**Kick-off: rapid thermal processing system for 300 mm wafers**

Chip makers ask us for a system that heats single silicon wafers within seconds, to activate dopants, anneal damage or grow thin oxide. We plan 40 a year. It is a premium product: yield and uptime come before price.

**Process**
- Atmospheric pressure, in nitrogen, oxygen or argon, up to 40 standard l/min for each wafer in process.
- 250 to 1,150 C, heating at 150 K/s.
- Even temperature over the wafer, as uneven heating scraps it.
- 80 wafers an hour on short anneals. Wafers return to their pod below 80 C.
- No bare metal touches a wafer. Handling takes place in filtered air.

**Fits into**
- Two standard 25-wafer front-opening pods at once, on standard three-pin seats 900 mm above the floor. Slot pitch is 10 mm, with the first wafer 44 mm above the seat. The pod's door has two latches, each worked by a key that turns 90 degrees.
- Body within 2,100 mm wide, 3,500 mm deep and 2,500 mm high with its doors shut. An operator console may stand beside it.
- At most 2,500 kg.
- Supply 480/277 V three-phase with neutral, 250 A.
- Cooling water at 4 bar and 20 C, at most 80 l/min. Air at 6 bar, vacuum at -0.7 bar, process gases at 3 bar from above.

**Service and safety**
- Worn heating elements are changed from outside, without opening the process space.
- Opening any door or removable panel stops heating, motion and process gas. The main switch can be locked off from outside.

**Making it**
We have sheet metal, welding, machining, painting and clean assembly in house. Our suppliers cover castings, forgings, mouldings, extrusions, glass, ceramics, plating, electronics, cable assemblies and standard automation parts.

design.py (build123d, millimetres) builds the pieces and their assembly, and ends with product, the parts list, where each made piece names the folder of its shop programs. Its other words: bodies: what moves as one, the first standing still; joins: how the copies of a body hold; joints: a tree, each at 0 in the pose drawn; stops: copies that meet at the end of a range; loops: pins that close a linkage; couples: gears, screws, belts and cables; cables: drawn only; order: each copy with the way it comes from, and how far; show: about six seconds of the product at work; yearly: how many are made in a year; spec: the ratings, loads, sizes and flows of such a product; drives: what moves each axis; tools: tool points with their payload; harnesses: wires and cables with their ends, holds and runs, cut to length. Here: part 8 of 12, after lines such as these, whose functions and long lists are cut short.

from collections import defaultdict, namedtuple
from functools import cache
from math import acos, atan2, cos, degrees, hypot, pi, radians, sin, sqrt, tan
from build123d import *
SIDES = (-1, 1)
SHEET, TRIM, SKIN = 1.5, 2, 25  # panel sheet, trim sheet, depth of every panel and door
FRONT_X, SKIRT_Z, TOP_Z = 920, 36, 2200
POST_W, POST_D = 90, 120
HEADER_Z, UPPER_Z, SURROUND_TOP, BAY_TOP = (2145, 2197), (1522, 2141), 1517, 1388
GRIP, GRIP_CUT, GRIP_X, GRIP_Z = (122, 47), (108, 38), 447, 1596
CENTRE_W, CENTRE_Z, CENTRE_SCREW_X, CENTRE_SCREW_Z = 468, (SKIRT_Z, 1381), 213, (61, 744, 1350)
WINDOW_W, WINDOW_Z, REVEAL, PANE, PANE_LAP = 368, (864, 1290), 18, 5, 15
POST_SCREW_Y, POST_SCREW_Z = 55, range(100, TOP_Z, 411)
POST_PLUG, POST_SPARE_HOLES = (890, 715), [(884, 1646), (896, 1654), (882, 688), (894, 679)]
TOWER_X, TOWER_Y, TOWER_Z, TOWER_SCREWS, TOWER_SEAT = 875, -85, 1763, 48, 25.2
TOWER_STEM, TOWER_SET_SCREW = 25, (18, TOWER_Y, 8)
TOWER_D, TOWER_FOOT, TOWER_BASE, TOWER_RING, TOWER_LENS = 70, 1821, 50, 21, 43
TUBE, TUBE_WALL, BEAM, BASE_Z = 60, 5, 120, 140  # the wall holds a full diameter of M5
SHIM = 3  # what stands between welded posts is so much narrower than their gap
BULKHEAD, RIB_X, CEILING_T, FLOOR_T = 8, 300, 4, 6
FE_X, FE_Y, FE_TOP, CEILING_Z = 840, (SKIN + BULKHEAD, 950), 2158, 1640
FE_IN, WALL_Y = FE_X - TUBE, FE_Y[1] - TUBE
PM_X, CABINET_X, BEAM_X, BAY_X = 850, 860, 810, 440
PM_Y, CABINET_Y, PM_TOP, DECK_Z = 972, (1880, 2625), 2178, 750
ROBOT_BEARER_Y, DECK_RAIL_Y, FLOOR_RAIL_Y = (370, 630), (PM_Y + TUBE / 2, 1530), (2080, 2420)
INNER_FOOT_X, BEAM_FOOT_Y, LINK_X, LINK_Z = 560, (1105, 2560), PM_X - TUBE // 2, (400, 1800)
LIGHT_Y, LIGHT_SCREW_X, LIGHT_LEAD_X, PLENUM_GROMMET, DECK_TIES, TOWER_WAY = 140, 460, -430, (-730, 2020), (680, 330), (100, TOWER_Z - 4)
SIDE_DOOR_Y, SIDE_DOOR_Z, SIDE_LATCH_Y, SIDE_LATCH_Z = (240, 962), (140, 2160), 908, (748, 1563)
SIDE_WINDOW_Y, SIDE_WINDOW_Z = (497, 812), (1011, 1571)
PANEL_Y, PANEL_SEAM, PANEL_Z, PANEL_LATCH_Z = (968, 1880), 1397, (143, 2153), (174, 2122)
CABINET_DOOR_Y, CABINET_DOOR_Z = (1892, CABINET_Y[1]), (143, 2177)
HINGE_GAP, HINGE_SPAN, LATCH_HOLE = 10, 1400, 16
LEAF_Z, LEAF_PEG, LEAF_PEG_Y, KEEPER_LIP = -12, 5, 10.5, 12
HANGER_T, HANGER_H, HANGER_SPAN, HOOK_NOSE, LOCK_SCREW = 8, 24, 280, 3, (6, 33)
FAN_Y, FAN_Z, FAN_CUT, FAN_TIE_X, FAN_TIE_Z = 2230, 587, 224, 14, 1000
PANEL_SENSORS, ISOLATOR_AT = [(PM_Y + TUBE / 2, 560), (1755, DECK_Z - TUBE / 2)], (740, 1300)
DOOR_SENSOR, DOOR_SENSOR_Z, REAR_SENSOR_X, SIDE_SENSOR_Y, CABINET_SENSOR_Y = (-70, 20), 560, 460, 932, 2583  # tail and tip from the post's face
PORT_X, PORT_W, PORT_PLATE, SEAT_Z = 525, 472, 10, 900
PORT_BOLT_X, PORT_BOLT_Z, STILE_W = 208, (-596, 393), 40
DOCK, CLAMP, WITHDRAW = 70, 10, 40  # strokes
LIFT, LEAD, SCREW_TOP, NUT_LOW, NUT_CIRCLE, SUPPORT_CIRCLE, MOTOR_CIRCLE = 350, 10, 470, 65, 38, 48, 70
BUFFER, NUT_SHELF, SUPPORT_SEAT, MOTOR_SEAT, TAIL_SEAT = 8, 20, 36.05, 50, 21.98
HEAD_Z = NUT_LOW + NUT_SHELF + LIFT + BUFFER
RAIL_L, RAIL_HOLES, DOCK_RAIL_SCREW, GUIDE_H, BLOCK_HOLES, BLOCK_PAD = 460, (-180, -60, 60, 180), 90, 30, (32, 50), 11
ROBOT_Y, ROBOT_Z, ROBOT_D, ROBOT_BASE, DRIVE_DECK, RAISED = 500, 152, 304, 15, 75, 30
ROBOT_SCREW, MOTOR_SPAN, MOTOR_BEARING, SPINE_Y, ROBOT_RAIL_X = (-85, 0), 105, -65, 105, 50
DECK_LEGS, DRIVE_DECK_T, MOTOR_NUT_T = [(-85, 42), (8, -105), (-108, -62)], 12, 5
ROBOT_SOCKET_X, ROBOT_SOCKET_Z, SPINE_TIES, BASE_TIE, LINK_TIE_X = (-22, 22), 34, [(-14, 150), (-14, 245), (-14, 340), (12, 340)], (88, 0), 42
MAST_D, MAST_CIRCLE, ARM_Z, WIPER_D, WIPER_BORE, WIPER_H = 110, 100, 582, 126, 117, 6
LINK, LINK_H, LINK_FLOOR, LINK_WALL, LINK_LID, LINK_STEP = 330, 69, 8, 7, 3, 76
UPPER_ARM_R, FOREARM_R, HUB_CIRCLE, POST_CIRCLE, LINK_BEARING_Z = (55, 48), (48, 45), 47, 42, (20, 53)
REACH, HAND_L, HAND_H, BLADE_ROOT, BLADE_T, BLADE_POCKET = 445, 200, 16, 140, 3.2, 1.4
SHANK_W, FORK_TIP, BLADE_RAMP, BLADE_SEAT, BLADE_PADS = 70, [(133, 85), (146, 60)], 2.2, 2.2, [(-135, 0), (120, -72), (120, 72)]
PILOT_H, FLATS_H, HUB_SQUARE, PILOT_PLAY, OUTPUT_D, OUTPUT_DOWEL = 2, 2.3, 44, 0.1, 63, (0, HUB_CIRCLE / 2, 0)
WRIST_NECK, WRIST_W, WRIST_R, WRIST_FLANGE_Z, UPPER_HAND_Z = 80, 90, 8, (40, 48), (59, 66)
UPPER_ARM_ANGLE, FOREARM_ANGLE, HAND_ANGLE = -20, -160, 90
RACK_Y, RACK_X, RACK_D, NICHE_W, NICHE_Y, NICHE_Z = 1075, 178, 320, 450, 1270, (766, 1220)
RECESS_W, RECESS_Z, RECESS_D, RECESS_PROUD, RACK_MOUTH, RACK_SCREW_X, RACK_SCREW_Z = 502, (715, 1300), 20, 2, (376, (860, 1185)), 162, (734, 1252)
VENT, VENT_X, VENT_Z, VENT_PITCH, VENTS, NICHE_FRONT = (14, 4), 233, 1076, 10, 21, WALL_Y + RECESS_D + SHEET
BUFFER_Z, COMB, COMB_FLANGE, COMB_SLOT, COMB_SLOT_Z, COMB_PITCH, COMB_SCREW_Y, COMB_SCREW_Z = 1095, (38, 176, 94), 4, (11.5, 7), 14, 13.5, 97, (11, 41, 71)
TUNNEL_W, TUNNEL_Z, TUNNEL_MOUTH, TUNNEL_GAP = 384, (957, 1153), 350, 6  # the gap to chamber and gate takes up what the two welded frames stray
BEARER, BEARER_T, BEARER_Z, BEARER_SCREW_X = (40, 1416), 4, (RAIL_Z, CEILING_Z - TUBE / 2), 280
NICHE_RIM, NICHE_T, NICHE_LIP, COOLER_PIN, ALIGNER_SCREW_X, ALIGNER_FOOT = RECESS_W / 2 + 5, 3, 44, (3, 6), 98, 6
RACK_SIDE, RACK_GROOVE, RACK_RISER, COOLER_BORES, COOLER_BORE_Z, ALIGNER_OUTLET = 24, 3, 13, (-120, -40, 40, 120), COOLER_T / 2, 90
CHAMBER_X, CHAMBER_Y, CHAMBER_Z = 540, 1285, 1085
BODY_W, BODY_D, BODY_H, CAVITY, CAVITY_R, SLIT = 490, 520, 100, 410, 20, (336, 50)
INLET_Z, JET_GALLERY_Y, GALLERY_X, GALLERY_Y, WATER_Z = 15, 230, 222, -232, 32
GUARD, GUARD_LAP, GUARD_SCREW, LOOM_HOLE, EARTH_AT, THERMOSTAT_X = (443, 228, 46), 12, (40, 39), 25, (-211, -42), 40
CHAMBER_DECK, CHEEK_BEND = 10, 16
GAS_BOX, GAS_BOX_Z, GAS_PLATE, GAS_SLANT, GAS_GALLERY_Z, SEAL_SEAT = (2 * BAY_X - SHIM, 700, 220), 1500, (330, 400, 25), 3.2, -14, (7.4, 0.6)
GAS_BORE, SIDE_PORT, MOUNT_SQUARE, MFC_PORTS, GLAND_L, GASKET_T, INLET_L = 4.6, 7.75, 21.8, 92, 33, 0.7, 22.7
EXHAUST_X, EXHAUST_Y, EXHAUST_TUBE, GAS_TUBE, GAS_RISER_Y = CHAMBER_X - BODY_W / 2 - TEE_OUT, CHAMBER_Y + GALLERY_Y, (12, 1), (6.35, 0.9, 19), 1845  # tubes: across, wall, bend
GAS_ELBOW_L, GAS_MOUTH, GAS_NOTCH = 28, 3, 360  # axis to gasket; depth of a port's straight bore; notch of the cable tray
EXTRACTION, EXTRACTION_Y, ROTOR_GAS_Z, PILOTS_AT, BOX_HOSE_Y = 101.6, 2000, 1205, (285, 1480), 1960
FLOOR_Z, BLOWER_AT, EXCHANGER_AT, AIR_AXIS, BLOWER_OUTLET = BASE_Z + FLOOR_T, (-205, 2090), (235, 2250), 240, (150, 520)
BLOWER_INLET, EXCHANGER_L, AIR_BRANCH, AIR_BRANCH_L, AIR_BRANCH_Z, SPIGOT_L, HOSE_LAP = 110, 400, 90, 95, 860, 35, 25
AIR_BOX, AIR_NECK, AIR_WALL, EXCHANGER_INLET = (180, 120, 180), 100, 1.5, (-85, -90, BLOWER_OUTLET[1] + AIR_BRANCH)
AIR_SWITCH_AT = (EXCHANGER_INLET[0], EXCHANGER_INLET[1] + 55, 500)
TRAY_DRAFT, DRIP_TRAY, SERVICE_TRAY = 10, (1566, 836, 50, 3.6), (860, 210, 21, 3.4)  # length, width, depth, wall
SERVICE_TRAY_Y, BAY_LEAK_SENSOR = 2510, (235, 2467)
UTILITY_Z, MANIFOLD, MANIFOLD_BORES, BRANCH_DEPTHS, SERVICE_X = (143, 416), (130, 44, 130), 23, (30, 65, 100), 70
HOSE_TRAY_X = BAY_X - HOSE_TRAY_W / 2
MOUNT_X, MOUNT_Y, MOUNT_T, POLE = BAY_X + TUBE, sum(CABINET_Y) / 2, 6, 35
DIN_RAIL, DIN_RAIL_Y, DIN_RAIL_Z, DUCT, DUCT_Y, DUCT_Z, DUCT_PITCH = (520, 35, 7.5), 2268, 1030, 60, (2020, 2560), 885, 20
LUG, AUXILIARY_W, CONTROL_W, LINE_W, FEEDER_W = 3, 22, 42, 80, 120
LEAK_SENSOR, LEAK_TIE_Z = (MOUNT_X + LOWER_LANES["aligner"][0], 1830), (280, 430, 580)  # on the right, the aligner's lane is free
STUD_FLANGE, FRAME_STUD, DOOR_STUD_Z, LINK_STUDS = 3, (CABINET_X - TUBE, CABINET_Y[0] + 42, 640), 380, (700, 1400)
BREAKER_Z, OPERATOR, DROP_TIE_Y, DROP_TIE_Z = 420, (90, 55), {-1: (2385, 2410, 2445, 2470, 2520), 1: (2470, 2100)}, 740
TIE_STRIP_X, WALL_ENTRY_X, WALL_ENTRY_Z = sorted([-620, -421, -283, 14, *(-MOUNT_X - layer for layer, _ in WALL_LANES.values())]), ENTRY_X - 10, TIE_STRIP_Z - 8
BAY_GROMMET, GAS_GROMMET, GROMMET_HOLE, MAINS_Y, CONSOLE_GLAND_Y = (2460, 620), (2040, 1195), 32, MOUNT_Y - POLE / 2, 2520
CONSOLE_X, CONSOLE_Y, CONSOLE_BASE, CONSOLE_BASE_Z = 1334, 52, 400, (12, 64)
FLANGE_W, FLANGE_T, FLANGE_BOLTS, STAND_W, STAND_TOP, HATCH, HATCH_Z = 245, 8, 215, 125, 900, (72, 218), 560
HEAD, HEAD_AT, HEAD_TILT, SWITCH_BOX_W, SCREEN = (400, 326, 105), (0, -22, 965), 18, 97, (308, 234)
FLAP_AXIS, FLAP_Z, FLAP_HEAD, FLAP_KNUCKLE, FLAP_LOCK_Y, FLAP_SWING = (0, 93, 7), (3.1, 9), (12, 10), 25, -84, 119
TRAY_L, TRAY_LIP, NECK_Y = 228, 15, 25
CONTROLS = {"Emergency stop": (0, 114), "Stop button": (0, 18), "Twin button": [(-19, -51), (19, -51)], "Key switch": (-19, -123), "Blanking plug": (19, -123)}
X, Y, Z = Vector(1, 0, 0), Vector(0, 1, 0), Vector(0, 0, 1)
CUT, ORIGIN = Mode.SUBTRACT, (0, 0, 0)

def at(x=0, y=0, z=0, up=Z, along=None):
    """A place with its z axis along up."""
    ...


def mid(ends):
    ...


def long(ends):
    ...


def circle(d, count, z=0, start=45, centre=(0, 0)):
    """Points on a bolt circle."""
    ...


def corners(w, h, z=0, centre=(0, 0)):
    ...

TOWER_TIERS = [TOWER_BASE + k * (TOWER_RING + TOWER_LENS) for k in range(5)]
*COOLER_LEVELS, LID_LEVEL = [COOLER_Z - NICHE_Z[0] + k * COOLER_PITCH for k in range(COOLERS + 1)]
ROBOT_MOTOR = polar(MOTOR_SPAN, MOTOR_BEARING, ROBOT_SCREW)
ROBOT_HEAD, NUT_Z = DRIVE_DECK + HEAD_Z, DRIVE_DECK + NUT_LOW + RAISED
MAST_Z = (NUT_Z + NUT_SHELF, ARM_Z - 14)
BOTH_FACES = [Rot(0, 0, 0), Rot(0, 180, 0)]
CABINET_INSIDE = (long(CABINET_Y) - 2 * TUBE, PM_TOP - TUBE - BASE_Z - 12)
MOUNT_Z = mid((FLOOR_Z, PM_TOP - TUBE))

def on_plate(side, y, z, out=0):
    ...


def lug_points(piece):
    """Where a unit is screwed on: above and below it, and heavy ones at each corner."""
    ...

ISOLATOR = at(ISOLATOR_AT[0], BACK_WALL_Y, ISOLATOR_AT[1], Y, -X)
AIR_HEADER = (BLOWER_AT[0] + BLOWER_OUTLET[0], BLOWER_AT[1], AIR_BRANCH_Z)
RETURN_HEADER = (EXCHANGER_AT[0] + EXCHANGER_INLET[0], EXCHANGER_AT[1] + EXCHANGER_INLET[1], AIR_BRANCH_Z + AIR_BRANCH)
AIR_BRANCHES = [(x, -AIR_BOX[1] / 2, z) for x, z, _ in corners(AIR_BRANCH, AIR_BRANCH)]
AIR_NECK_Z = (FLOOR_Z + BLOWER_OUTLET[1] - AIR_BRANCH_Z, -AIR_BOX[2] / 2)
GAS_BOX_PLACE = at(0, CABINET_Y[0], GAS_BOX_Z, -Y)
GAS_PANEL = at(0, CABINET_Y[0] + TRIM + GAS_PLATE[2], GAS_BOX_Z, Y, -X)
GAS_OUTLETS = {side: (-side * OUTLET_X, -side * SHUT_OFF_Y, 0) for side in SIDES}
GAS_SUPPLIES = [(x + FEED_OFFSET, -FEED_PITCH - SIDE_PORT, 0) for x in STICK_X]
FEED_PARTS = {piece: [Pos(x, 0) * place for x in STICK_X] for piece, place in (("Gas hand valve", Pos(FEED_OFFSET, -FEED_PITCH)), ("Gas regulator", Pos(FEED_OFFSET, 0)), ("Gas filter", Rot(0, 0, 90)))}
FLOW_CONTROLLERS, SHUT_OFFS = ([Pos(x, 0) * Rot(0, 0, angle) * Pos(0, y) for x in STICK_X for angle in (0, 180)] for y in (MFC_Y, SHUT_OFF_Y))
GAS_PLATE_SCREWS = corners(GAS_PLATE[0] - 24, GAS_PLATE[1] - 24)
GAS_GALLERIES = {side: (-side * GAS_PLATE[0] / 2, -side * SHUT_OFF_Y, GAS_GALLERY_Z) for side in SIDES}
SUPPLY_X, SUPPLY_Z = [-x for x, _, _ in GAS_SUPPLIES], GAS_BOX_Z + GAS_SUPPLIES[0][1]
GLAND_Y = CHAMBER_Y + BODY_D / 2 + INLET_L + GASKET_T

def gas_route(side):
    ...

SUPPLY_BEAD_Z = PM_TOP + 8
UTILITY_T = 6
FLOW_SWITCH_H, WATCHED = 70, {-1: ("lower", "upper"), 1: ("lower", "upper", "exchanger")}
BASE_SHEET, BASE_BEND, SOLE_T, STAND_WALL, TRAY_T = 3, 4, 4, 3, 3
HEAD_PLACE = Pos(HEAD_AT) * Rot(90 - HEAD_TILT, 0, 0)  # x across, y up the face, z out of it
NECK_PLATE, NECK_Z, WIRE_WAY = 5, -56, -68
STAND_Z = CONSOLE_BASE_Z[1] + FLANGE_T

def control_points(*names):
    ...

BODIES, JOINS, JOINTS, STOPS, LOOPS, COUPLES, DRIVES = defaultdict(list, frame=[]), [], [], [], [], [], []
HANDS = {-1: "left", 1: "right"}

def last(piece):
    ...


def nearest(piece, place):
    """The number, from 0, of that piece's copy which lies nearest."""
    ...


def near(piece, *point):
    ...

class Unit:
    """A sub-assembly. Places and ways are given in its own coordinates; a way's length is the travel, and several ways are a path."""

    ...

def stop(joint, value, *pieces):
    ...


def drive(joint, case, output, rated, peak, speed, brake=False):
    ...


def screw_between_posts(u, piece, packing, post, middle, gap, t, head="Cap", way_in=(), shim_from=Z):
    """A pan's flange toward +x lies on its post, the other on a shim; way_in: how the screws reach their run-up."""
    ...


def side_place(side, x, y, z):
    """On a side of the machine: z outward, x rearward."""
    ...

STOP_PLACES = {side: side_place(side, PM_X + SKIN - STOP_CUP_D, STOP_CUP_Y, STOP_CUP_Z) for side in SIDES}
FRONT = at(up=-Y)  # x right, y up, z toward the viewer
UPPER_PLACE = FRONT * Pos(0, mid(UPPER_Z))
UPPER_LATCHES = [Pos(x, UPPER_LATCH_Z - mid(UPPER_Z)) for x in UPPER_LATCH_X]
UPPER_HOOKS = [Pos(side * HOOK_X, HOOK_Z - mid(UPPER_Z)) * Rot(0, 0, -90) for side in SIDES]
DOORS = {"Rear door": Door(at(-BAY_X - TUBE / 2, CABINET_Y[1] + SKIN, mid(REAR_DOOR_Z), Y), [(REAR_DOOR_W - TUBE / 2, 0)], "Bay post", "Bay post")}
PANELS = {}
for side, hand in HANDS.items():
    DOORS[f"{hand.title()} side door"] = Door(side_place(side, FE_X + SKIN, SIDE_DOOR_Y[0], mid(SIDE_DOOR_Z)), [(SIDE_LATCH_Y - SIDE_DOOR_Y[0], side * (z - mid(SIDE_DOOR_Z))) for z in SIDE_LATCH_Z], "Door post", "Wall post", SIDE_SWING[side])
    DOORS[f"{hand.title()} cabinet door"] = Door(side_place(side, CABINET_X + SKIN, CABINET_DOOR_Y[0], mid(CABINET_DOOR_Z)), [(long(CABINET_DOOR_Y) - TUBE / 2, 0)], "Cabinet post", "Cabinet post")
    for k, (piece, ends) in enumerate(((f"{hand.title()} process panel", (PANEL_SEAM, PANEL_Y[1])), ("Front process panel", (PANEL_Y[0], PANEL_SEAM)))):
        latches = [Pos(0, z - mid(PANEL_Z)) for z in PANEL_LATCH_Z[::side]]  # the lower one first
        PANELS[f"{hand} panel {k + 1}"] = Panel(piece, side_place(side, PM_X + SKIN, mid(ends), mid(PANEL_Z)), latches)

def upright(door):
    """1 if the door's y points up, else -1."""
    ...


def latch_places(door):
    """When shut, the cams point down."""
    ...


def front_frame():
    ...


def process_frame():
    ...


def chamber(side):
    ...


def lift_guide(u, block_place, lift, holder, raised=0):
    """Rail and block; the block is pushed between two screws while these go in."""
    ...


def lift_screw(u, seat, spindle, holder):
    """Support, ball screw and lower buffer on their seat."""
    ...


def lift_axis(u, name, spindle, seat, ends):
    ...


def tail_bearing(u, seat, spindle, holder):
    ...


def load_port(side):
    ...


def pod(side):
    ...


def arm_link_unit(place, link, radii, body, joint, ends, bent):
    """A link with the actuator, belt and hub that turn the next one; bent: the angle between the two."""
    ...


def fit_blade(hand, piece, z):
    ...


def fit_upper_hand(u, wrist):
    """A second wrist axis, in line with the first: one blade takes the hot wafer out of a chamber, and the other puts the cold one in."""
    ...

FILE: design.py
def robot():
    u = Unit("robot", Pos(0, ROBOT_Y, ROBOT_Z))
    lift, spindle, rotor = "robot lift", "robot screw", "robot lift motor"
    seat, motor = Pos(*ROBOT_SCREW, DRIVE_DECK), at(*ROBOT_MOTOR, DRIVE_DECK, -Z, -X)
    u.fit("Robot base")
    u.fit("Robot spine", (0, SPINE_Y, ROBOT_BASE))
    u.screws(8, 25, [(x, SPINE_Y + 12.5, 8.5) for x in (-50, 0, 50)], -Z, "Robot base", "Robot spine", sink=8.5)
    for piece, x in zip(("Arm socket", "Lift socket"), ROBOT_SOCKET_X):
        u.fit(piece, at(x, SPINE_Y + 25, ROBOT_SOCKET_Z, Y), Y * 20)
    guides = [at(end * ROBOT_RAIL_X, SPINE_Y, NUT_Z - 30, -Y) for end in SIDES]
    for guide in guides:
        lift_guide(u, guide, lift, "Robot spine", RAISED)
    gear = Unit("robot lift drive", u.place)
    gear.fit("Drive deck", (0, 0, DRIVE_DECK))
    lift_screw(gear, seat, spindle, "Drive deck")
    gear.also("Ball nut", (*ROBOT_SCREW, NUT_Z), lift)
    gear.fit("Lift motor", motor, Z * 50)
    gear.also("Lift motor shaft", motor, rotor)
    gear.fit("Motor nut plate", (*ROBOT_MOTOR, DRIVE_DECK - DRIVE_DECK_T), -Z * 40)
    gear.screws(5, 20, circle(MOTOR_CIRCLE, 4, -8), -Z, "Lift motor", "Motor nut plate", on=motor)
    loop = Unit("lift belt with its pulleys", u.place * Pos(0, 0, DRIVE_DECK - 22))
    loop.fit("Belt pulley", (*ROBOT_SCREW, 0), body=spindle, clamp="Ball screw")
    loop.also("Motor pulley", at(*ROBOT_MOTOR, 0, -Z, -X), rotor, clamp="Lift motor shaft")
    loop.fit("Lift belt", Pos(*ROBOT_SCREW) * Rot(0, 0, MOTOR_BEARING), words={"in_place": "wound"})  # looped round both, between their flanges
    gear.take(loop, -Z * 40)
    column = Unit("robot mast", u.place, lift)
    column.fit("Mast carriage", (0, 0, NUT_Z))
    column.fit("Mast gland", (0, 0, MAST_Z[0]), Z * 30)
    column.fit("Mast", (0, 0, MAST_Z[0]))
    column.screws(4, 30, circle(MAST_CIRCLE, 4, NUT_Z, 0), -Z, "Mast carriage", "Mast")
    column.fit("Shoulder actuator", (0, 0, MAST_Z[1]), Z * 120)
    column.also("Shoulder output", Pos(0, 0, MAST_Z[1]) * Rot(0, 0, UPPER_ARM_ANGLE), "shoulder")
    column.screws(4, 16, circle(MAST_CIRCLE, 4, MAST_Z[1] + 5.5, 0), Z, "Shoulder actuator", "Mast", sink=4.5)
    gear.take(column, Z * 500)
    gear.screws(5, 20, circle(NUT_CIRCLE, 4, NUT_Z - 10, centre=ROBOT_SCREW), -Z, "Ball nut", "Mast carriage", body=lift, singly=True)
    u.fit("Deck leg", [(x, y, ROBOT_BASE) for x, y in DECK_LEGS])
    u.screws(6, 20, [(x, y, 7) for x, y in DECK_LEGS], -Z, "Robot base", "Deck leg", sink=7)
    u.take(gear, [Z * 40, -Y * 300])
    u.screws(6, 20, [(x, y, DRIVE_DECK) for x, y in DECK_LEGS], Z, "Drive deck", "Deck leg")
    for guide in guides:
        u.screws(5, 16, corners(*BLOCK_HOLES, GUIDE_H + BLOCK_PAD), Z, "Mast carriage", "Lift block", grip=BLOCK_PAD, body=lift, on=guide)
    u.fit("Lift buffer", seat * Pos(0, 0, HEAD_Z - BUFFER), Z * 60)
    u.fit("Robot top", (0, 0, ROBOT_HEAD), glue="Lift buffer")
    u.screws(8, 25, [(x, SPINE_Y + 12.5, ROBOT_HEAD + 10) for x in (-50, 50)], Z, "Robot top", "Robot spine", sink=17)
    tail_bearing(u, seat, spindle, "Robot top")
    u.fit("Mast wiper", (0, 0, DRIVE_DECK + SCREW_TOP - WIPER_H), snap="Robot top")
    u.fit("Robot cover", (0, 0, ROBOT_BASE), Z * 600)
    for x, y, z in circle(ROBOT_D + 2.5, 3, ROBOT_HEAD + 14, 30):
        u.screws(4, 10, [ORIGIN], Z, "Robot cover", "Robot top", head="Button", on=at(x, y, z, Vector(x, y).normalized(), Z))
    lift_axis(u, lift, spindle, seat, (-RAISED, LIFT - RAISED))
    stop(lift, LIFT - RAISED, "Mast carriage", "Lift buffer")
    u.joint(rotor, "hinge", "frame", motor.position, Z)
    COUPLES.append({"follows": rotor, "drive": spindle, "between": [last("Motor pulley"), last("Belt pulley")], "belt": last("Lift belt")})
    drive(lift, "Lift motor", "Lift motor shaft", 350, 1000, 400, True)
    u.joint("shoulder", "hinge", lift, (0, 0, MAST_Z[1]), Z, (-220, 110))
    drive("shoulder", "Shoulder actuator", "Shoulder output", 24, 54, 180)
    # Arm
    root, carrier, body = Pos(0, 0, ARM_Z), "Shoulder output", "shoulder"
    for link, radii, angle, onward, joint, ends in (("Upper arm", UPPER_ARM_R, UPPER_ARM_ANGLE, FOREARM_ANGLE, "elbow", (-80, 130)), ("Forearm", FOREARM_R, FOREARM_ANGLE, HAND_ANGLE, "wrist", (-200, 200))):
        place = root * Rot(0, 0, angle)
        u.take(arm_link_unit(u.place * place, link, radii, body, joint, ends, onward - angle), Z * 50)
        u.screws(4, 16, circle(HUB_CIRCLE, 4, LINK_FLOOR), Z, link, carrier, grip=(LINK_FLOOR - PILOT_H) * (carrier == "Shoulder output"), body=body, on=place)
        u.fit(link + " lid", place * Pos(0, 0, LINK_H), Z * 30, body)
        rim = [(x, end * (radii[0] + (radii[1] - radii[0]) * x / LINK - LINK_WALL / 2), LINK_H + LINK_LID) for x, end in ((20, -1), (140, 1), (260, -1))]
        u.screws(3, 8, rim, Z, link + " lid", link, head="Button", body=body, on=place)
        root, carrier, body = Pos((place * Pos(LINK, 0, LINK_STEP)).position), "Joint hub", joint
    hand = Unit("robot hand", u.place * root * Rot(0, 0, HAND_ANGLE), "wrist")
    hand.fit("Wrist plate")
    fit_blade(hand, "Wrist plate", HAND_H)
    hand.fit("Wafer", (REACH, 0, HAND_H + BLADE_SEAT), rests="Wafer blade")
    u.take(hand, Z * 50)
    u.screws(4, 16, circle(HUB_CIRCLE, 4, LINK_FLOOR), Z, "Wrist plate", "Joint hub", room=WRIST_FLANGE_Z[0], body="wrist", on=root * Rot(0, 0, HAND_ANGLE))
    return u, hand.point(REACH, 0, HAND_H + BLADE_SEAT), fit_upper_hand(u, root * Rot(0, 0, HAND_ANGLE))


def rear_wall():
    """The wall with the gate tunnels, and the niche with cooling rack and aligner."""
    u, back = Unit("rear wall"), WALL_Y + SHEET
    u.fit("Rear wall", at(0, WALL_Y, 0, -Y))
    tunnels = [(side * CHAMBER_X, back, TUNNEL_Z[0]) for side in SIDES]
    u.fit("Gate tunnel", tunnels, Y * 50, weld="Rear wall")
    u.fit("Tunnel floor", tunnels, -Z * 50, weld="Gate tunnel")
    bearers = u.fit("Niche bearer", [Pos(side * NICHE_RIM, back, mid(BEARER_Z)) * BOTH_FACES[side < 0] for side in SIDES], Y * 50, weld="Rear wall")
    decks = u.fit("Niche plate", (0, NICHE_FRONT, NICHE_Z[0]), Y * 60) + u.fit("Niche roof", at(0, NICHE_FRONT, NICHE_Z[1], -Z, -X), Y * 60)
    for upright_piece in bearers + u.fit("Niche wall", (0, NICHE_FRONT, NICHE_Z[0]), Y * 400):
        JOINS.extend([upright_piece, deck, "weld"] for deck in decks)
    u.fit("Wall cable entry", at(-WALL_ENTRY_X, back, WALL_ENTRY_Z, Y, -X), Y * 60, snap="Rear wall")
    floor, walls = Pos(0, RACK_Y, NICHE_Z[0]), [Rot(0, 0, 90 - 90 * side) * Pos(RACK_X, 0) for side in SIDES]
    u.fit("Aligner case", floor, -Y * 400)
    u.also("Aligner chuck", floor, "aligner")
    u.screws(5, 10, [(side * ALIGNER_SCREW_X, 0, ALIGNER_FOOT) for side in SIDES], Z, "Aligner case", "Niche plate", on=floor)
    cooler, rack = Unit("brazed cooler", floor), Unit("cooling rack", floor)
    cooler.fit("Rack side", walls[0])
    shelves = cooler.fit("Cooling shelf", [(0, 0, z) for z in COOLER_LEVELS], X * 30, braze="Rack side")
    shelves += cooler.fit("Rack lid", (0, 0, LID_LEVEL), X * 30, braze="Rack side")
    cooler.fit("Rack side", walls[1], X * 30)
    JOINS.extend([shelf, last("Rack side"), "braze"] for shelf in shelves)
    rack.take(cooler, Z)
    for wall in walls:
        rack.fit("Buffer comb", wall * Pos(0, 0, BUFFER_Z - NICHE_Z[0]), Z * 120)
        rack.screws(4, 12, [(-COMB_FLANGE, k * COMB_SCREW_Y, BUFFER_Z - NICHE_Z[0] + z) for k in SIDES for z in COMB_SCREW_Z], -X, "Buffer comb", "Rack side", on=wall)
    u.take(rack, -Y * 400)
    u.screws(5, 16, corners(2 * RACK_X + RACK_SIDE, 260, -NICHE_T), -Z, "Niche plate", "Rack side", on=floor)
    u.joint("aligner", "hinge", "frame", (0, RACK_Y, NICHE_Z[0] + 70), Z)
    drive("aligner", "Aligner case", "Aligner chuck", 0.1, 0.3, 360)
    u.fit("Rack front", at(0, NICHE_FRONT, 0, Y, -X), -Y * 50)
    for piece, z in zip(("Niche plate", "Niche roof"), RACK_SCREW_Z):
        u.screws(4, 8, [(side * RACK_SCREW_X, NICHE_FRONT - SHEET, z) for side in SIDES], -Y, "Rack front", piece, head="Button")
    return u


def fit_trim(u, piece, place, bosses):
    """Screwed on from behind the bulkhead."""
    trim = Unit(piece.lower())
    trim.fit(piece, place)
    trim.fit("Weld boss", [at(x, TRIM, z, Y) for x, z in bosses], Y * 130, weld=piece)
    u.take(trim, -Y * 150)
    u.screws(5, 16, [(x, FE_Y[0], z) for x, z in bosses], Y, "Bulkhead", "Weld boss")


def front_end():
    u = Unit("front end")
    u.take(front_frame(), Z)
    fit_trim(u, "Surround", ORIGIN, [(side * x, z) for side in SIDES for x, z in ((262, 300), (772, 300), (PORT_X, 1450))])
    u.fit("Perforated floor", (0, mid(FE_Y), BASE_Z), [Z * 20, Y * 1000])
    u.screws(5, 8, corners(1400, long(FE_Y) - TUBE, BASE_Z + TRIM, (0, mid(FE_Y))), Z, "Perforated floor", "Front cross rail", head="Button")
    ceiling = Unit("ceiling", Pos(0, mid(FE_Y), CEILING_Z))
    ceiling.fit("Filter deck")
    ceiling.fit("Fan filter unit", (0, 0, CEILING_T), rests="Filter deck")
    u.take(ceiling, [Z * 10, Y * 1000])
    u.screws(5, 10, corners(1400, long(FE_Y) - TUBE, CEILING_Z + CEILING_T, (0, mid(FE_Y))), Z, "Filter deck", "Front cross rail", head="Button")
    u.fit("Plenum wall", at(0, WALL_Y, 0, -Y), Y * 100)
    u.fit("Box grommet", at(PLENUM_GROMMET[0], WALL_Y + TRIM, PLENUM_GROMMET[1], Y), Y * 20, snap="Plenum wall")
    screw_between_posts(u, "Plenum wall", "Plenum shim", "Wall post", at(0, WALL_Y + 25, 1875, -Y), 2 * FE_IN, TRIM, "Button")
    lamp = at(0, LIGHT_Y, CEILING_Z, -Z)
    u.fit("Light bar", lamp, -Z * 150)
    u.screws(4, 8, [(side * LIGHT_SCREW_X, 0, 3) for side in SIDES], Z, "Light bar", "Filter deck", head="Button", on=lamp, room=100)
    u.take(ROBOT, [Z * 10, Y * 900])
    u.screws(8, 25, corners(232, 232, ROBOT_Z + ROBOT_BASE, (0, ROBOT_Y)), Z, "Robot base", "Robot plate", singly=True)
    u.take(rear_wall(), Y * 100)
    u.screws(6, 12, [(side * BEARER_SCREW_X, FE_Y[1] + BEARER_T, z) for side in SIDES for z in BEARER_Z], Y, "Niche bearer", "Front cross rail")
    screw_between_posts(u, "Rear wall", "Wall shim", "Wall post", at(0, WALL_Y + 25, 860, -Y), 2 * FE_IN, SHEET, "Button")
    for side in SIDES:
        u.fit("Door sensor", side_place(side, FE_X, SIDE_SENSOR_Y, DOOR_SENSOR_Z), X * side * 80)
    u.fit("Front roof", (0, mid(FE_Y), FE_TOP))
    u.screws(5, 8, corners(1400, long(FE_Y) - TUBE, FE_TOP + TRIM, (0, mid(FE_Y))), Z, "Front roof", "Front cross rail", head="Button")
    fit_trim(u, "Header", (0, 0, HEADER_Z[0]), [(side * PORT_X, mid(HEADER_Z) + 3) for side in SIDES])
    return u


def hang(u, piece, place, screw, wall, way=Z * 100):
    u.fit(piece, place, way)
    u.screws(*screw, lug_points(piece), Z, piece, wall, on=place)


def switchboard(side):
    """Each side feeds its own chamber; the right one also takes the mains, the left one the controls."""
    u, plate = Unit(f"{HANDS[side]} switchboard", at(side * MOUNT_X, MOUNT_Y, MOUNT_Z, X * side, Y * side)), f"{HANDS[side].title()} mounting plate"
    screwed = [("Thyristor controller", MOUNT_Y, 1800), ("Lamp contactor", MOUNT_Y, 1410)]
    snapped = [("Bus station", 2060), ("Distribution block", MOUNT_Y - POLE)]
    if side > 0:
        screwed += [("Main breaker", MAINS_Y, BREAKER_Z), ("Line filter", MAINS_Y, 715), ("Control transformer", 2450, 440)]
        snapped += [("Branch breakers", 2380), ("Power supply", 2480)]
    else:
        screwed += [("Control computer", 2200, 670), ("Servo drive", 2200, 350), ("Arm drive", 2435, 335)]
        snapped += [("Blower starter", 2340), ("Terminal row", 2420), ("Safety relay", 2500)]
    u.fit(plate)
    u.fit("Plate grommet", [on_plate(side, *point) for point in (BAY_GROMMET, GAS_GROMMET)[:1 + (side > 0)]], Z * 20, snap=plate)
    for piece, y, z in screwed:
        hang(u, piece, Pos(*on_plate(side, y, z)), (6, 10), plate)
    u.fit("Din rail", on_plate(side, DIN_RAIL_Y, DIN_RAIL_Z))
    u.screws(5, 8, [on_plate(side, DIN_RAIL_Y + end * 180, DIN_RAIL_Z, 1) for end in SIDES], Z, "Din rail", plate, head="Button")
    for piece, y in snapped:
        u.fit(piece, on_plate(side, y, DIN_RAIL_Z), Z * 20, snap="Din rail")
    u.fit("Wiring duct", on_plate(side, mid(DUCT_Y), DUCT_Z), glue=plate)
    return u


def fit_air_header(u, name, point, carrier):
    """Its neck butts on the carrier's pipe, inside a coupling."""
    header = Unit(name, Pos(*point))
    header.fit("Air distributor")
    header.fit("Plenum spigot", [at(*branch, up=-Y) for branch in AIR_BRANCHES], -Y * 30, weld="Air distributor")
    header.fit("Distributor neck", (0, 0, AIR_NECK_Z[0]), -Z * 30, weld="Air distributor")
    header.fit("Distributor back", way=Y * 150, weld="Air distributor")
    u.fit("Pipe coupling", header.place * Pos(0, 0, AIR_NECK_Z[0]), Z * 60, clamp=carrier)
    u.take(header, Z * 60)
    JOINS.append([last("Pipe coupling"), last("Distributor neck"), "clamp"])


def fit_lamp_air(u):
    """A closed loop: blower, plenums, lamp houses, return elbows, exchanger."""
    for piece, point, feet in (("Lamp blower", BLOWER_AT, corners(220, 200, 6, (0, 180))), ("Heat exchanger", EXCHANGER_AT, corners(312, 240, 6)[::3])):
        u.fit(piece, (*point, FLOOR_Z), [Z * 20, Y * 800])
        u.screws(6, 12, feet, Z, piece, "Service floor", on=Pos(*point, FLOOR_Z))
    u.fit("Lamp air switch", Pos(*EXCHANGER_AT, FLOOR_Z) * at(*AIR_SWITCH_AT, Y, Z), Y * 30)
    fit_air_header(u, "supply header", AIR_HEADER, "Lamp blower")
    fit_air_header(u, "return header", RETURN_HEADER, "Heat exchanger")
    u.fit("Suction hose", way=-Y * 60, clamp="Lamp blower")
    JOINS.append(["Suction hose-1", "Heat exchanger-1", "clamp"])
    houses = [(side, level, name) for side in SIDES for level, name in ((-1, "Lower"), (1, "Upper"))]
    for k, (side, level, name) in enumerate(houses, 1):
        for kind, (x, y, z), house in (("air", AIR_HEADER, f"Plenum spigot-{k}"), ("return", RETURN_HEADER, f"Return elbow-{k}")):
            [hose] = u.fit(f"{name} {HANDS[side]} {kind} hose", way=Z * level * 40)
            spigot = near("Plenum spigot", x + side * AIR_BRANCH / 2, y - AIR_BOX[1] / 2, z + level * AIR_BRANCH / 2)
            JOINS.extend([hose, end, "clamp"] for end in (spigot, house))

def fit_gas(u):
    for side, hand in HANDS.items():
        gland, piece = at(side * CHAMBER_X, GLAND_Y, CHAMBER_Z + INLET_Z, -Y), f"{hand.title()} gas line"
        line = Unit(piece.lower())
        line.fit(piece)
        line.fit("Face seal end", gland, -Y * 20, weld=piece)
        line.fit("Face seal end", Pos(gas_route(side)[0]) * Pos(0, 0, GLAND_L), Z * 20, weld=piece)
        line.fit("Face seal gasket", gland, -Y * 20)
        u.take(line, [Y * 30, -X * side * 200, Y * 800])
        u.fit("Exhaust pipe", (side * EXHAUST_X, EXHAUST_Y, CHAMBER_Z), Z * 30, crimp=f"{hand.title()} exhaust connector")  # by the ferrule of a compression fitting
    panel = Unit("gas panel", GAS_PANEL)
    panel.fit("Gas manifold")
    for side, mouth in GAS_GALLERIES.items():
        panel.fit("Gallery plug", at(*mouth, -X * side), -X * side * 20, press="Gas manifold")
    elbows = [at(x, y, GAS_RISER_Y - GAS_PANEL.position.Y, Y * up, -X * up) for up, points in ((-1, GAS_OUTLETS.values()), (1, GAS_SUPPLIES)) for x, y, _ in points]
    panel.fit("Face seal elbow", elbows, -Z * 20, weld="Gas manifold")
    for piece, places in (*FEED_PARTS.items(), ("Flow controller", FLOW_CONTROLLERS), ("Gas valve", SHUT_OFFS)):
        panel.fit(piece, places, Z * 20)
    box = Unit("gas box", GAS_BOX_PLACE)
    box.fit("Gas box")
    box.take(panel, -Z * 250)
    box.screws(6, 12, GAS_PLATE_SCREWS, Z, "Gas box", "Gas manifold")
    for piece, x, z, holes in (("Rotor gas unit", 0, ROTOR_GAS_Z, [(-70, 20), (70, 20)]), ("Pilot valves", *PILOTS_AT, [(0, -50), (0, 50)])):
        box.fit(piece, at(x, z - GAS_BOX_Z, -TRIM, -Z, -X), -Z * 250)
        box.screws(4, 10, holes, Z, "Gas box", piece, grip=TRIM, on=Pos(x, z - GAS_BOX_Z))
    box.fit("Box grommet", at(PILOTS_AT[0], -GAS_BOX[1] / 2, CABINET_Y[0] - BOX_HOSE_Y, -Y), -Y * 20, snap="Gas box")
    u.take(box, [Z * 15, Y * 800])
    screw_between_posts(u, "Gas box", "Gas box shim", "Bay post", box.place * Pos(0, 0, -TUBE / 2), 2 * BAY_X, TRIM, "Button", shim_from=-Z * 4)
    for k, x in enumerate(SUPPLY_X, 1):
        line = Unit(f"supply line {k}", Pos(x, GAS_RISER_Y))
        line.fit("Supply line")
        for z, up in ((SUPPLY_Z + GAS_ELBOW_L, -Z), (SUPPLY_BEAD_Z, Z)):
            line.fit("Face seal end", at(0, 0, z, up), up * 20, weld="Supply line")
        u.take(line, Z * 800)
    u.fit("Box grommet", at(BAY_X - TRIM, *GAS_GROMMET, -X), -X * 20, snap="Gas box")


def fit_socket_guards(u):
    """They go on in the joined machine, the way that they come off for service."""
    for side in SIDES:
        for end in SIDES:
            wall, (y, out) = at(side * CHAMBER_X + end * BODY_W / 2, CHAMBER_Y, CHAMBER_Z, X * end), GUARD_SCREW
            u.fit("Socket guard", wall * Pos(0, 0, GUARD[2]), X * end * 50 if end == side else [X * end * GUARD_LAP, -Y * 95, Z * 700, Y * 130, X * side * 800])
            for level in SIDES:
                u.screws(3, 6, [(y, level * (GUARD[1] / 2 + SHEET), out)], Y * level, "Socket guard", "Socket box", head="Button", on=wall)


def fit_gas_box_lid(u):
    lid = Unit("gas box lid", GAS_BOX_PLACE * Pos(SHIM / 2, 0, -GAS_BOX[2] - TRIM) * Rot(0, 180, 0))
    lid.fit("Gas box lid")
    lid.fit("Nut strip", [at(0, end * (GAS_BOX[1] / 2 - 2 * TRIM), -16, -Y * end) for end in SIDES], -Z * 30, weld="Gas box lid")
    u.take(lid, Y * 100)
    for end in SIDES:
        u.screws(4, 8, [(k * 300, end * GAS_BOX[1] / 2, 14 - GAS_BOX[2]) for k in SIDES], Y * end, ("Gas box", "Gas box lid"), "Nut strip", head="Button", on=GAS_BOX_PLACE)


def process_module():
    u = Unit("process module")
    u.take(process_frame(), Z)
    bay = mid((PM_Y + TUBE, CABINET_Y[0]))
    u.fit("Drip tray", at(0, bay, BASE_Z + 0.05, -Z), [Z * 2, -Y * 1000])  # its formed underside bears on its high spots
    JOINS.extend(["Drip tray-1", f"Base beam-{k}", "rests"] for k in (1, 2))
    u.fit("Leak sensor", (*LEAK_SENSOR, BASE_Z + DRIP_TRAY[3]), weld="Drip tray")
    for side in SIDES:
        u.take(chamber(side), [Z * 15, Y * 90, X * side * 700])
        u.screws(5, 16, [(side * CHAMBER_X + k * 150, y, DECK_Z + CHAMBER_DECK) for k in SIDES for y in DECK_RAIL_Y], Z, "Chamber deck", "Process cross rail")
        board = switchboard(side)
        u.take(board, X * side * 500)
        screw_between_posts(u, f"{HANDS[side].title()} mounting plate", "Plate shim", "Bay post", board.place * Pos(0, 0, -30), CABINET_INSIDE[0], MOUNT_T, way_in=(-Z * 150, X * side * 800))
        u.fit("Door sensor", [side_place(side, CABINET_X, CABINET_SENSOR_Y, DOOR_SENSOR_Z), *(side_place(side, PM_X, *point) for point in PANEL_SENSORS)], X * side * 80)
        u.fit("Stop recess", STOP_PLACES[side], X * side * 50, snap="Stop bracket")
        u.also("Side emergency stop", STOP_PLACES[side] * Pos(0, 0, 2))
    u.fit("Isolator handle", ISOLATOR, Y * 100)
    u.screws(5, 10, [(0, end * 85, -SHEET) for end in SIDES], -Z, "Isolator wall", "Isolator handle", grip=SHEET, on=ISOLATOR, path=[[0, -70, 0], [300, 0, 0]])
    u.fit("Door sensor", at(REAR_SENSOR_X, CABINET_Y[1], DOOR_SENSOR_Z, Y), Y * 80)
    u.fit("Mains gland", (MOUNT_X + LINE_W, MAINS_Y, FLOOR_Z), Z * 30)
    u.fit("Gland nut", (MOUNT_X + LINE_W, MAINS_Y, BASE_Z - 6), -Z * 30)
    u.fit("Console gland", (-MOUNT_X - CONTROL_W, CONSOLE_GLAND_Y, FLOOR_Z), Z * 30)
    fit_lamp_air(u)
    u.fit("Service tray", at(0, SERVICE_TRAY_Y, FLOOR_Z, -Z), [Z, Y * 250], rests="Service floor")
    u.fit("Leak sensor", (*BAY_LEAK_SENSOR, FLOOR_Z + SERVICE_TRAY[3]), weld="Service tray")
    fit_gas(u)
    utility = Unit("utility panel", at(0, CABINET_Y[1], mid(UTILITY_Z), Y, -X))
    utility.fit("Utility panel")
    utility.fit("Air service unit", at(-SERVICE_X, 0, 0, -Z, -X), -Z * 40)
    utility.fit("Vacuum regulator", at(SERVICE_X, 0, 0, -Z, -X), -Z * 40)
    manifolds = [Pos(-side * HOSE_TRAY_X, 0) for side in SIDES]
    utility.fit("Water manifold", manifolds, -Z * 30)
    utility.fit("Flow switch", [at(side * (MANIFOLD_BORES - HOSE_TRAY_X), MANIFOLD[1] / 2, -depth, Y, Z * side) for side in SIDES for depth in BRANCH_DEPTHS[:len(WATCHED[side])]], Y * 20)
    utility.screws(6, 20, [(side * HOSE_TRAY_X + k * 54, 0, UTILITY_T) for side in SIDES for k in SIDES], Z, "Utility panel", "Water manifold")
    u.take(utility, Y * 200)
    u.screws(5, 12, corners(2 * BAY_X + TUBE, 200, UTILITY_T), Z, "Utility panel", "Bay post", on=utility.place)
    fit_gas_box_lid(u)
    lid = Unit("cabinet roof")
    lid.fit("Cabinet roof", (0, MOUNT_Y, PM_TOP))
    lid.fit("Extraction duct", (0, EXTRACTION_Y, 0), -Z * 50, weld="Cabinet roof")
    u.fit("Process roof", (0, mid(PANEL_Y), PM_TOP + TRIM))
    u.take(lid, Z * 400)
    for piece, ends, rail, x in (("Process roof", PANEL_Y, "Process top beam", PM_X), ("Cabinet roof", CABINET_Y, "Cabinet side rail", CABINET_X)):
        u.screws(5, 8, corners(2 * x - TUBE, long(ends) - 250, PM_TOP + TRIM, (0, mid(ends))), Z, piece, rail, head="Button")
    u.fit("Exhaust outlet", [(side * EXHAUST_X, EXHAUST_Y, PM_TOP) for side in SIDES], Z * 40, crimp="Exhaust pipe")  # by the ferrule of a compression fitting
    return u


def hang_door(machine, piece, door):
    name = piece.lower()
    u = Unit(name, door.place, name)
    up = upright(door)
    u.fit(piece)
    if "side" in name:
        u.fit("Side window", (mid(SIDE_WINDOW_Y) - SIDE_DOOR_Y[0], up * (mid(SIDE_WINDOW_Z) - mid(SIDE_DOOR_Z)), -SHEET), -Z * 40, glue=piece)
    if "cabinet" in name:
        u.fit("Earth stud", at(40, up * (DOOR_STUD_Z - mid(CABINET_DOOR_Z)), -SHEET, -Z), -Z * 30, weld=piece)
        u.fit("Filter fan", (FAN_Y - CABINET_DOOR_Y[0], up * (FAN_Z - mid(CABINET_DOOR_Z)), 0), snap=piece)
    locks = [f"{name} latch {k + 1}" for k in range(len(door.latches))]
    for lock, latch in zip(locks, latch_places(door)):
        u.fit("Latch housing", latch, Z * 30, snap=piece)
        u.also("Latch spindle", latch, lock)
        u.fit("Latch cam", latch, -Z * 10, lock)
    hinges = [(0, side * HINGE_SPAN / 2, 0) for side in SIDES]
    for hinge in hinges:
        u.fit("Hinge door leaf", hinge, -X * 30, snap=piece)
        u.also("Hinge frame leaf", hinge, "frame")
    u.screws(5, 8, [(HINGE_GAP + SHEET, y, LEAF_Z) for _, y, _ in hinges], X, piece, "Hinge door leaf", grip=SHEET, head="Button")
    u.joint(name, "hinge", "frame", ORIGIN, -Y, (0, door.swing), after=dict.fromkeys(locks, 90), holds_by="hand")
    for lock, point in zip(locks, door.latches):
        number = nearest("Latch housing", door.place * Pos(*point)) + 1
        u.joint(lock, "hinge", name, (*point, -8), -Z * up, holds_by=[f"Latch spindle-{number}", f"Latch housing-{number}"])
    machine.take(u, [Z * 15, Vector(u.way(Z * 120))])
    machine.screws(5, 10, [(2, y + k * 36, -20) for _, y, _ in hinges for k in SIDES], Z, "Hinge frame leaf", door.hinge_post, on=door.place)


def fit_lock_screws(machine, panel, places, into):
    """They draw a lift-off panel's rim against the frame."""
    machine.screws(*LOCK_SCREW, [tuple(place.position + Z) for place in places], Z, (), into, on=panel.place, piece="Lock screw")


def fit_post(machine, side):
    piece = f"{HANDS[side].title()} trim post"
    u = Unit(piece.lower())
    u.fit(piece, (side * FRONT_X, 0, SKIRT_Z))
    u.fit("Post cap", (side * (FRONT_X - POST_W / 2), POST_D / 2, TOP_Z), weld=piece)
    u.fit("Blanking plug", at(side * POST_PLUG[0], 0, POST_PLUG[1], -Y), -Y * 20, snap=piece)
    if side < 0:
        u.fit("Tower nut plate", at(-TOWER_X, TRIM, TOWER_Z, Y), Y * 30, weld=piece)
    machine.take(u, X * side * 150)
    machine.screws(5, 8, [(side * FRONT_X, POST_SCREW_Y, z) for z in POST_SCREW_Z], X * side, piece, "Post channel", head="Button")


def fit_tower(machine):
    machine.fit("Tower bracket", (-TOWER_X, 0, TOWER_Z), -Y * 30)
    machine.screws(4, 10, [(-TOWER_X, -4, TOWER_Z + k * TOWER_SCREWS / 2) for k in SIDES], -Y, ("Tower bracket", "Left trim post"), "Tower nut plate", head="Button")
    tower = Pos(-TOWER_X, TOWER_Y, TOWER_FOOT)
    machine.fit("Tower tube", tower, Z * 60)
    machine.also("Tower body", tower)
    for piece, z in zip(("Green tower lamp", "Amber tower lamp", "Red tower lamp"), TOWER_TIERS[1:]):
        machine.also(piece, tower * Pos(0, 0, z + TOWER_RING))
    machine.fit("Set screw", at(TOWER_STEM / 2 + 5 - TOWER_X, TOWER_Y, TOWER_Z + TOWER_SET_SCREW[2], X), X * 10)


def fit_fascia(machine):
    fit_post(machine, -1)
    fit_tower(machine)
    u = Unit("upper panel", UPPER_PLACE)
    u.fit("Upper panel")
    u.fit("Panel hook", UPPER_HOOKS, -Z * 40, weld="Upper panel")
    u.fit("Latch housing", UPPER_LATCHES, Z * 30, snap="Upper panel")
    u.fit("Recessed grip", [(side * GRIP_X, GRIP_Z - mid(UPPER_Z), 0) for side in SIDES], Z * 40, snap="Upper panel")
    machine.take(u, [Z * (HOOK_NOSE + 0.5), -Y * 60])
    fit_lock_screws(machine, u, UPPER_LATCHES, "Bulkhead")
    u = Unit("centre panel", FRONT)
    bolts = [(side * CENTRE_SCREW_X, z, 0) for side in SIDES for z in CENTRE_SCREW_Z]
    u.fit("Centre panel")
    u.fit("Panel sleeve", [(x, y, -SKIN) for x, y, _ in bolts], -Z * 40, weld="Centre panel")
    u.fit("Window frame", (0, mid(WINDOW_Z), -SHEET), -Z * 40, glue="Centre panel")
    u.fit("Front window", (0, mid(WINDOW_Z), -SHEET - REVEAL), -Z * 40, glue="Window frame")
    machine.take(u, -Y * 60)
    machine.screws(8, 35, bolts, Z, "Centre panel", "Bulkhead", head="Button", on=FRONT)
    fit_post(machine, 1)
    machine.fit("Tower hole plug", at(TOWER_X, 0, TOWER_Z, -Y), -Y * 20, snap="Right trim post")


def console():
    u = Unit("console", Pos(CONSOLE_X, CONSOLE_Y))
    sole = CONSOLE_BASE_Z[0]
    u.fit("Console base cover", (0, 0, sole))
    for side in SIDES:
        u.fit("Console base side", at(side * (CONSOLE_BASE - BASE_SHEET) / 2, 0, sole, X), X * side * 30, weld="Console base cover")
    u.fit("Console core", (0, 0, sole + SOLE_T), -Z * 60)
    u.fit("Console sole", (0, 0, sole), -Z * 30)
    u.fit("Console pad", corners(290, 320), -Z * 30, glue="Console sole")
    stand = Unit("console stand", u.place)
    stand.fit("Stand flange", (0, 0, CONSOLE_BASE_Z[1]))
    stand.fit("Console stand", (0, 0, STAND_Z), weld="Stand flange")
    stand.fit("Stand cap", (0, 0, STAND_TOP), weld="Console stand")
    stand.fit("Console neck", (0, NECK_Y, STAND_TOP + NECK_PLATE), weld="Stand cap")
    seat = HEAD_PLACE * at(0, -TRAY_T, NECK_Z, -Y)
    stand.fit("Neck plate", seat, weld="Console neck")
    flap = at(0, -STAND_W / 2, HATCH_Z, -Y)
    stand.fit("Service frame", flap, -Y * 50, snap="Console stand")
    stand.also("Flap strip", flap * Pos(0, (HATCH[1] - FLAP_HEAD[0]) / 2, FLAP_HEAD[1]))
    stand.also("Service flap", flap, "service flap")
    stand.also("Flap lock", flap * Pos(0, FLAP_LOCK_Y), "service flap lock")
    hatch = Unit("service interface", u.place * flap)
    hatch.joint("service flap", "hinge", "frame", FLAP_AXIS, -X, (0, FLAP_SWING), after={"service flap lock": 90}, holds_by="hand")
    hatch.joint("service flap lock", "hinge", "service flap", (0, FLAP_LOCK_Y, mid(FLAP_Z)), Z, holds_by=["Flap lock-1", "Service flap-1"])
    for end in (0, FLAP_SWING):
        stop("service flap", end, "Service flap", "Service frame")
    u.take(stand, Z * 50)
    u.screws(8, 70, corners(FLANGE_BOLTS, FLANGE_BOLTS, sole), -Z, ("Console sole", "Console core", "Console base cover", "Stand flange"), None)
    u.fit("Flange nut", corners(FLANGE_BOLTS, FLANGE_BOLTS, STAND_Z), Z * 30)
    face = HEAD_PLACE * Pos(0, HEAD[1] / 2)
    head, box = Unit("console head", u.place * face), Pos(-(HEAD[0] + SWITCH_BOX_W) / 2, 0)
    head.fit("Screen housing")
    bosses = corners(SCREEN[0] + 44, 90, -TRIM)
    head.fit("Weld boss", [at(*point, up=-Z) for point in bosses], -Z * 130, weld="Screen housing")
    head.fit("Nut plate", at(0, TRIM - HEAD[1] / 2, NECK_Z, Y), -Z * 100, weld="Screen housing")
    head.fit("Switch box", box, -X * 30, weld="Screen housing")
    holder = Pos(HEAD[0] / 2 + 12, 80, -16) * Rot(HEAD_TILT - 90, 0, 0)  # upright
    head.fit("Stylus holder", holder, X * 30)
    head.screws(3, 8, [(-12 - TRIM, 0, -21)], -X, "Screen housing", "Stylus holder", head="Button", on=holder)
    head.fit("Touch screen", (0, 0, -TRIM), -Z * 130)
    head.screws(5, 12, [(x, y, -SKIN - 2) for x, y, _ in bosses], -Z, "Touch screen", "Weld boss")
    spots = lambda name, z=0: [box * Pos(x, y, z) for x, y, _ in control_points(name)]
    for piece, knob, z in (("Emergency stop", "Emergency stop knob", 4), ("Stop button", "Stop button knob", 28)):
        head.fit(piece, spots(piece), Z * 60)
        head.also(knob, spots(piece, z))
    for place in spots("Twin button"):
        head.fit("Twin button", place, Z * 60)
        head.also("On key", place * Pos(0, 0, 10))
        head.also("Off key", place * Pos(0, 0, 10) * Rot(0, 0, 180))
    head.fit("Key switch", spots("Key switch"), Z * 60)
    head.fit("Blanking plug", spots("Blanking plug"), Z * 20, snap="Switch box")
    head.fit("Device nut", [place for piece in list(CONTROLS)[:4] for place in spots(piece, -TRIM - 6)], -Z * 120)
    head.fit("Stylus", holder, Plane(holder).z_dir * 140, rests="Stylus holder")
    rise = Plane(HEAD_PLACE).y_dir * 50
    u.fit("Keyboard tray", HEAD_PLACE, rise)
    u.take(head, rise)
    u.screws(5, 16, corners(160, 38, NECK_PLATE), Z, ("Neck plate", "Keyboard tray", "Screen housing"), "Nut plate", on=seat)
    for piece, shell, place, xs in (("Screen back", "Screen housing", face, (-150, 150)), ("Switch box back", "Switch box", face * box, (0,))):
        u.fit(piece, place * at(0, 0, -HEAD[2], -Z), Plane(face).z_dir * -40)
        for end in SIDES:
            u.screws(3, 6, [(x, end * HEAD[1] / 2, 13 - HEAD[2]) for x in xs], Y * end, shell, piece, head="Button", on=place)
    pen = Unit("stylus", head.place * holder)
    tether = [(pen.point(0, 0, 10), [0, 0, 1]), (pen.point(4, 2, 42), [1, 0, 0]), (pen.point(12, 4, 25), [0.2, 0, -1]),
              (pen.point(24, 7, -50), [0.2, 0, -1]), (pen.point(42, 10, -130), [0, 0, -1]), (head.point(HEAD[0] / 2, -95, -85), [-1, 0, 0])]
    return u, [["frame", *point] for point in tether]


ROBOT, WAFER_POINT, HOT_WAFER_POINT = robot()
CONSOLE, TETHER = console()


def whole_machine():
    u = Unit("machine")
    u.take(process_module(), Z)
    u.take(front_end(), -Y * 500)
    u.screws(10, 25, [(side * LINK_X, PM_Y + TUBE_WALL, z) for side in SIDES for z in LINK_Z], Y, "Process post", "Frame link", sink=TUBE - TUBE_WALL, room=60)
    fit_socket_guards(u)
    fit_fascia(u)
    for side in SIDES:
        port = load_port(side)
        u.take(port, -Y * 300)
        u.screws(8, 25, [(end * PORT_BOLT_X, 8, PORT_BOLT_Z[0]) for end in SIDES], -Y, ("Port lower plate", "Port stile"), "Bulkhead", sink=8, on=port.place)
        u.screws(8, 25, [(end * PORT_BOLT_X, 8, PORT_BOLT_Z[1]) for end in SIDES], -Y, ("Port upper plate", "Port stile"), "Bulkhead", sink=8, on=port.place)
        u.take(pod(side), [Z * 13, -Y * 400], aside={last(piece): [0, -CLAMP, 0] for piece in ("Pod hook", "Clamp cylinder rod")})
    for name, panel in PANELS.items():
        cover = Unit(name, panel.place)
        cover.fit(panel.piece)
        cover.fit("Latch housing", panel.latches, Z * 30, snap=panel.piece)
        u.take(cover, Vector(cover.way(Z * 100)))
        for latch, rail in zip(panel.latches, ("Process side rail", "Process top beam")):
            fit_lock_screws(u, cover, [latch], rail)
    for piece, door in DOORS.items():
        hang_door(u, piece, door)
    u.take(CONSOLE, X * 300)
    return u


MACHINE = whole_machine()

# ---------------------------------------------------------------- harnesses and hoses

HARNESSES = []
STAND_OFF = {"ferrule": 5, "ring": 11, "flag": 4, "solder": 1, "JST": 3, "M17": 52, "M12": 40, "M8": 30, "RJ45": 22}  # from a terminal to the start of the free length
COLOURS = {"PE": "green-yellow", "N": "white", "L1": "brown", "L2": "orange", "L3": "yellow", "+24V": "blue", "0V": "grey"}
PHASES, LOW_VOLTS = ("L1", "L2", "L3"), ("+24V", "0V")
SENSOR_PLUGS, SENSOR_PINS = ("M8 4", "M12 4", "M12 5"), (1, 3, 4, 2, 5)  # IEC 60947-5-2: supply, 0 V, then the signals


def to(x=None, y=None, z=None, layer=None):
    """A corner of a run: what is left out stays as it was, and ... is that of the next end or hold. A layer counts from the mounting plate."""
    return x if layer is None else MOUNT_X + layer, y, z


def tenths(vector):
    return [round(v, 1) for v in vector]
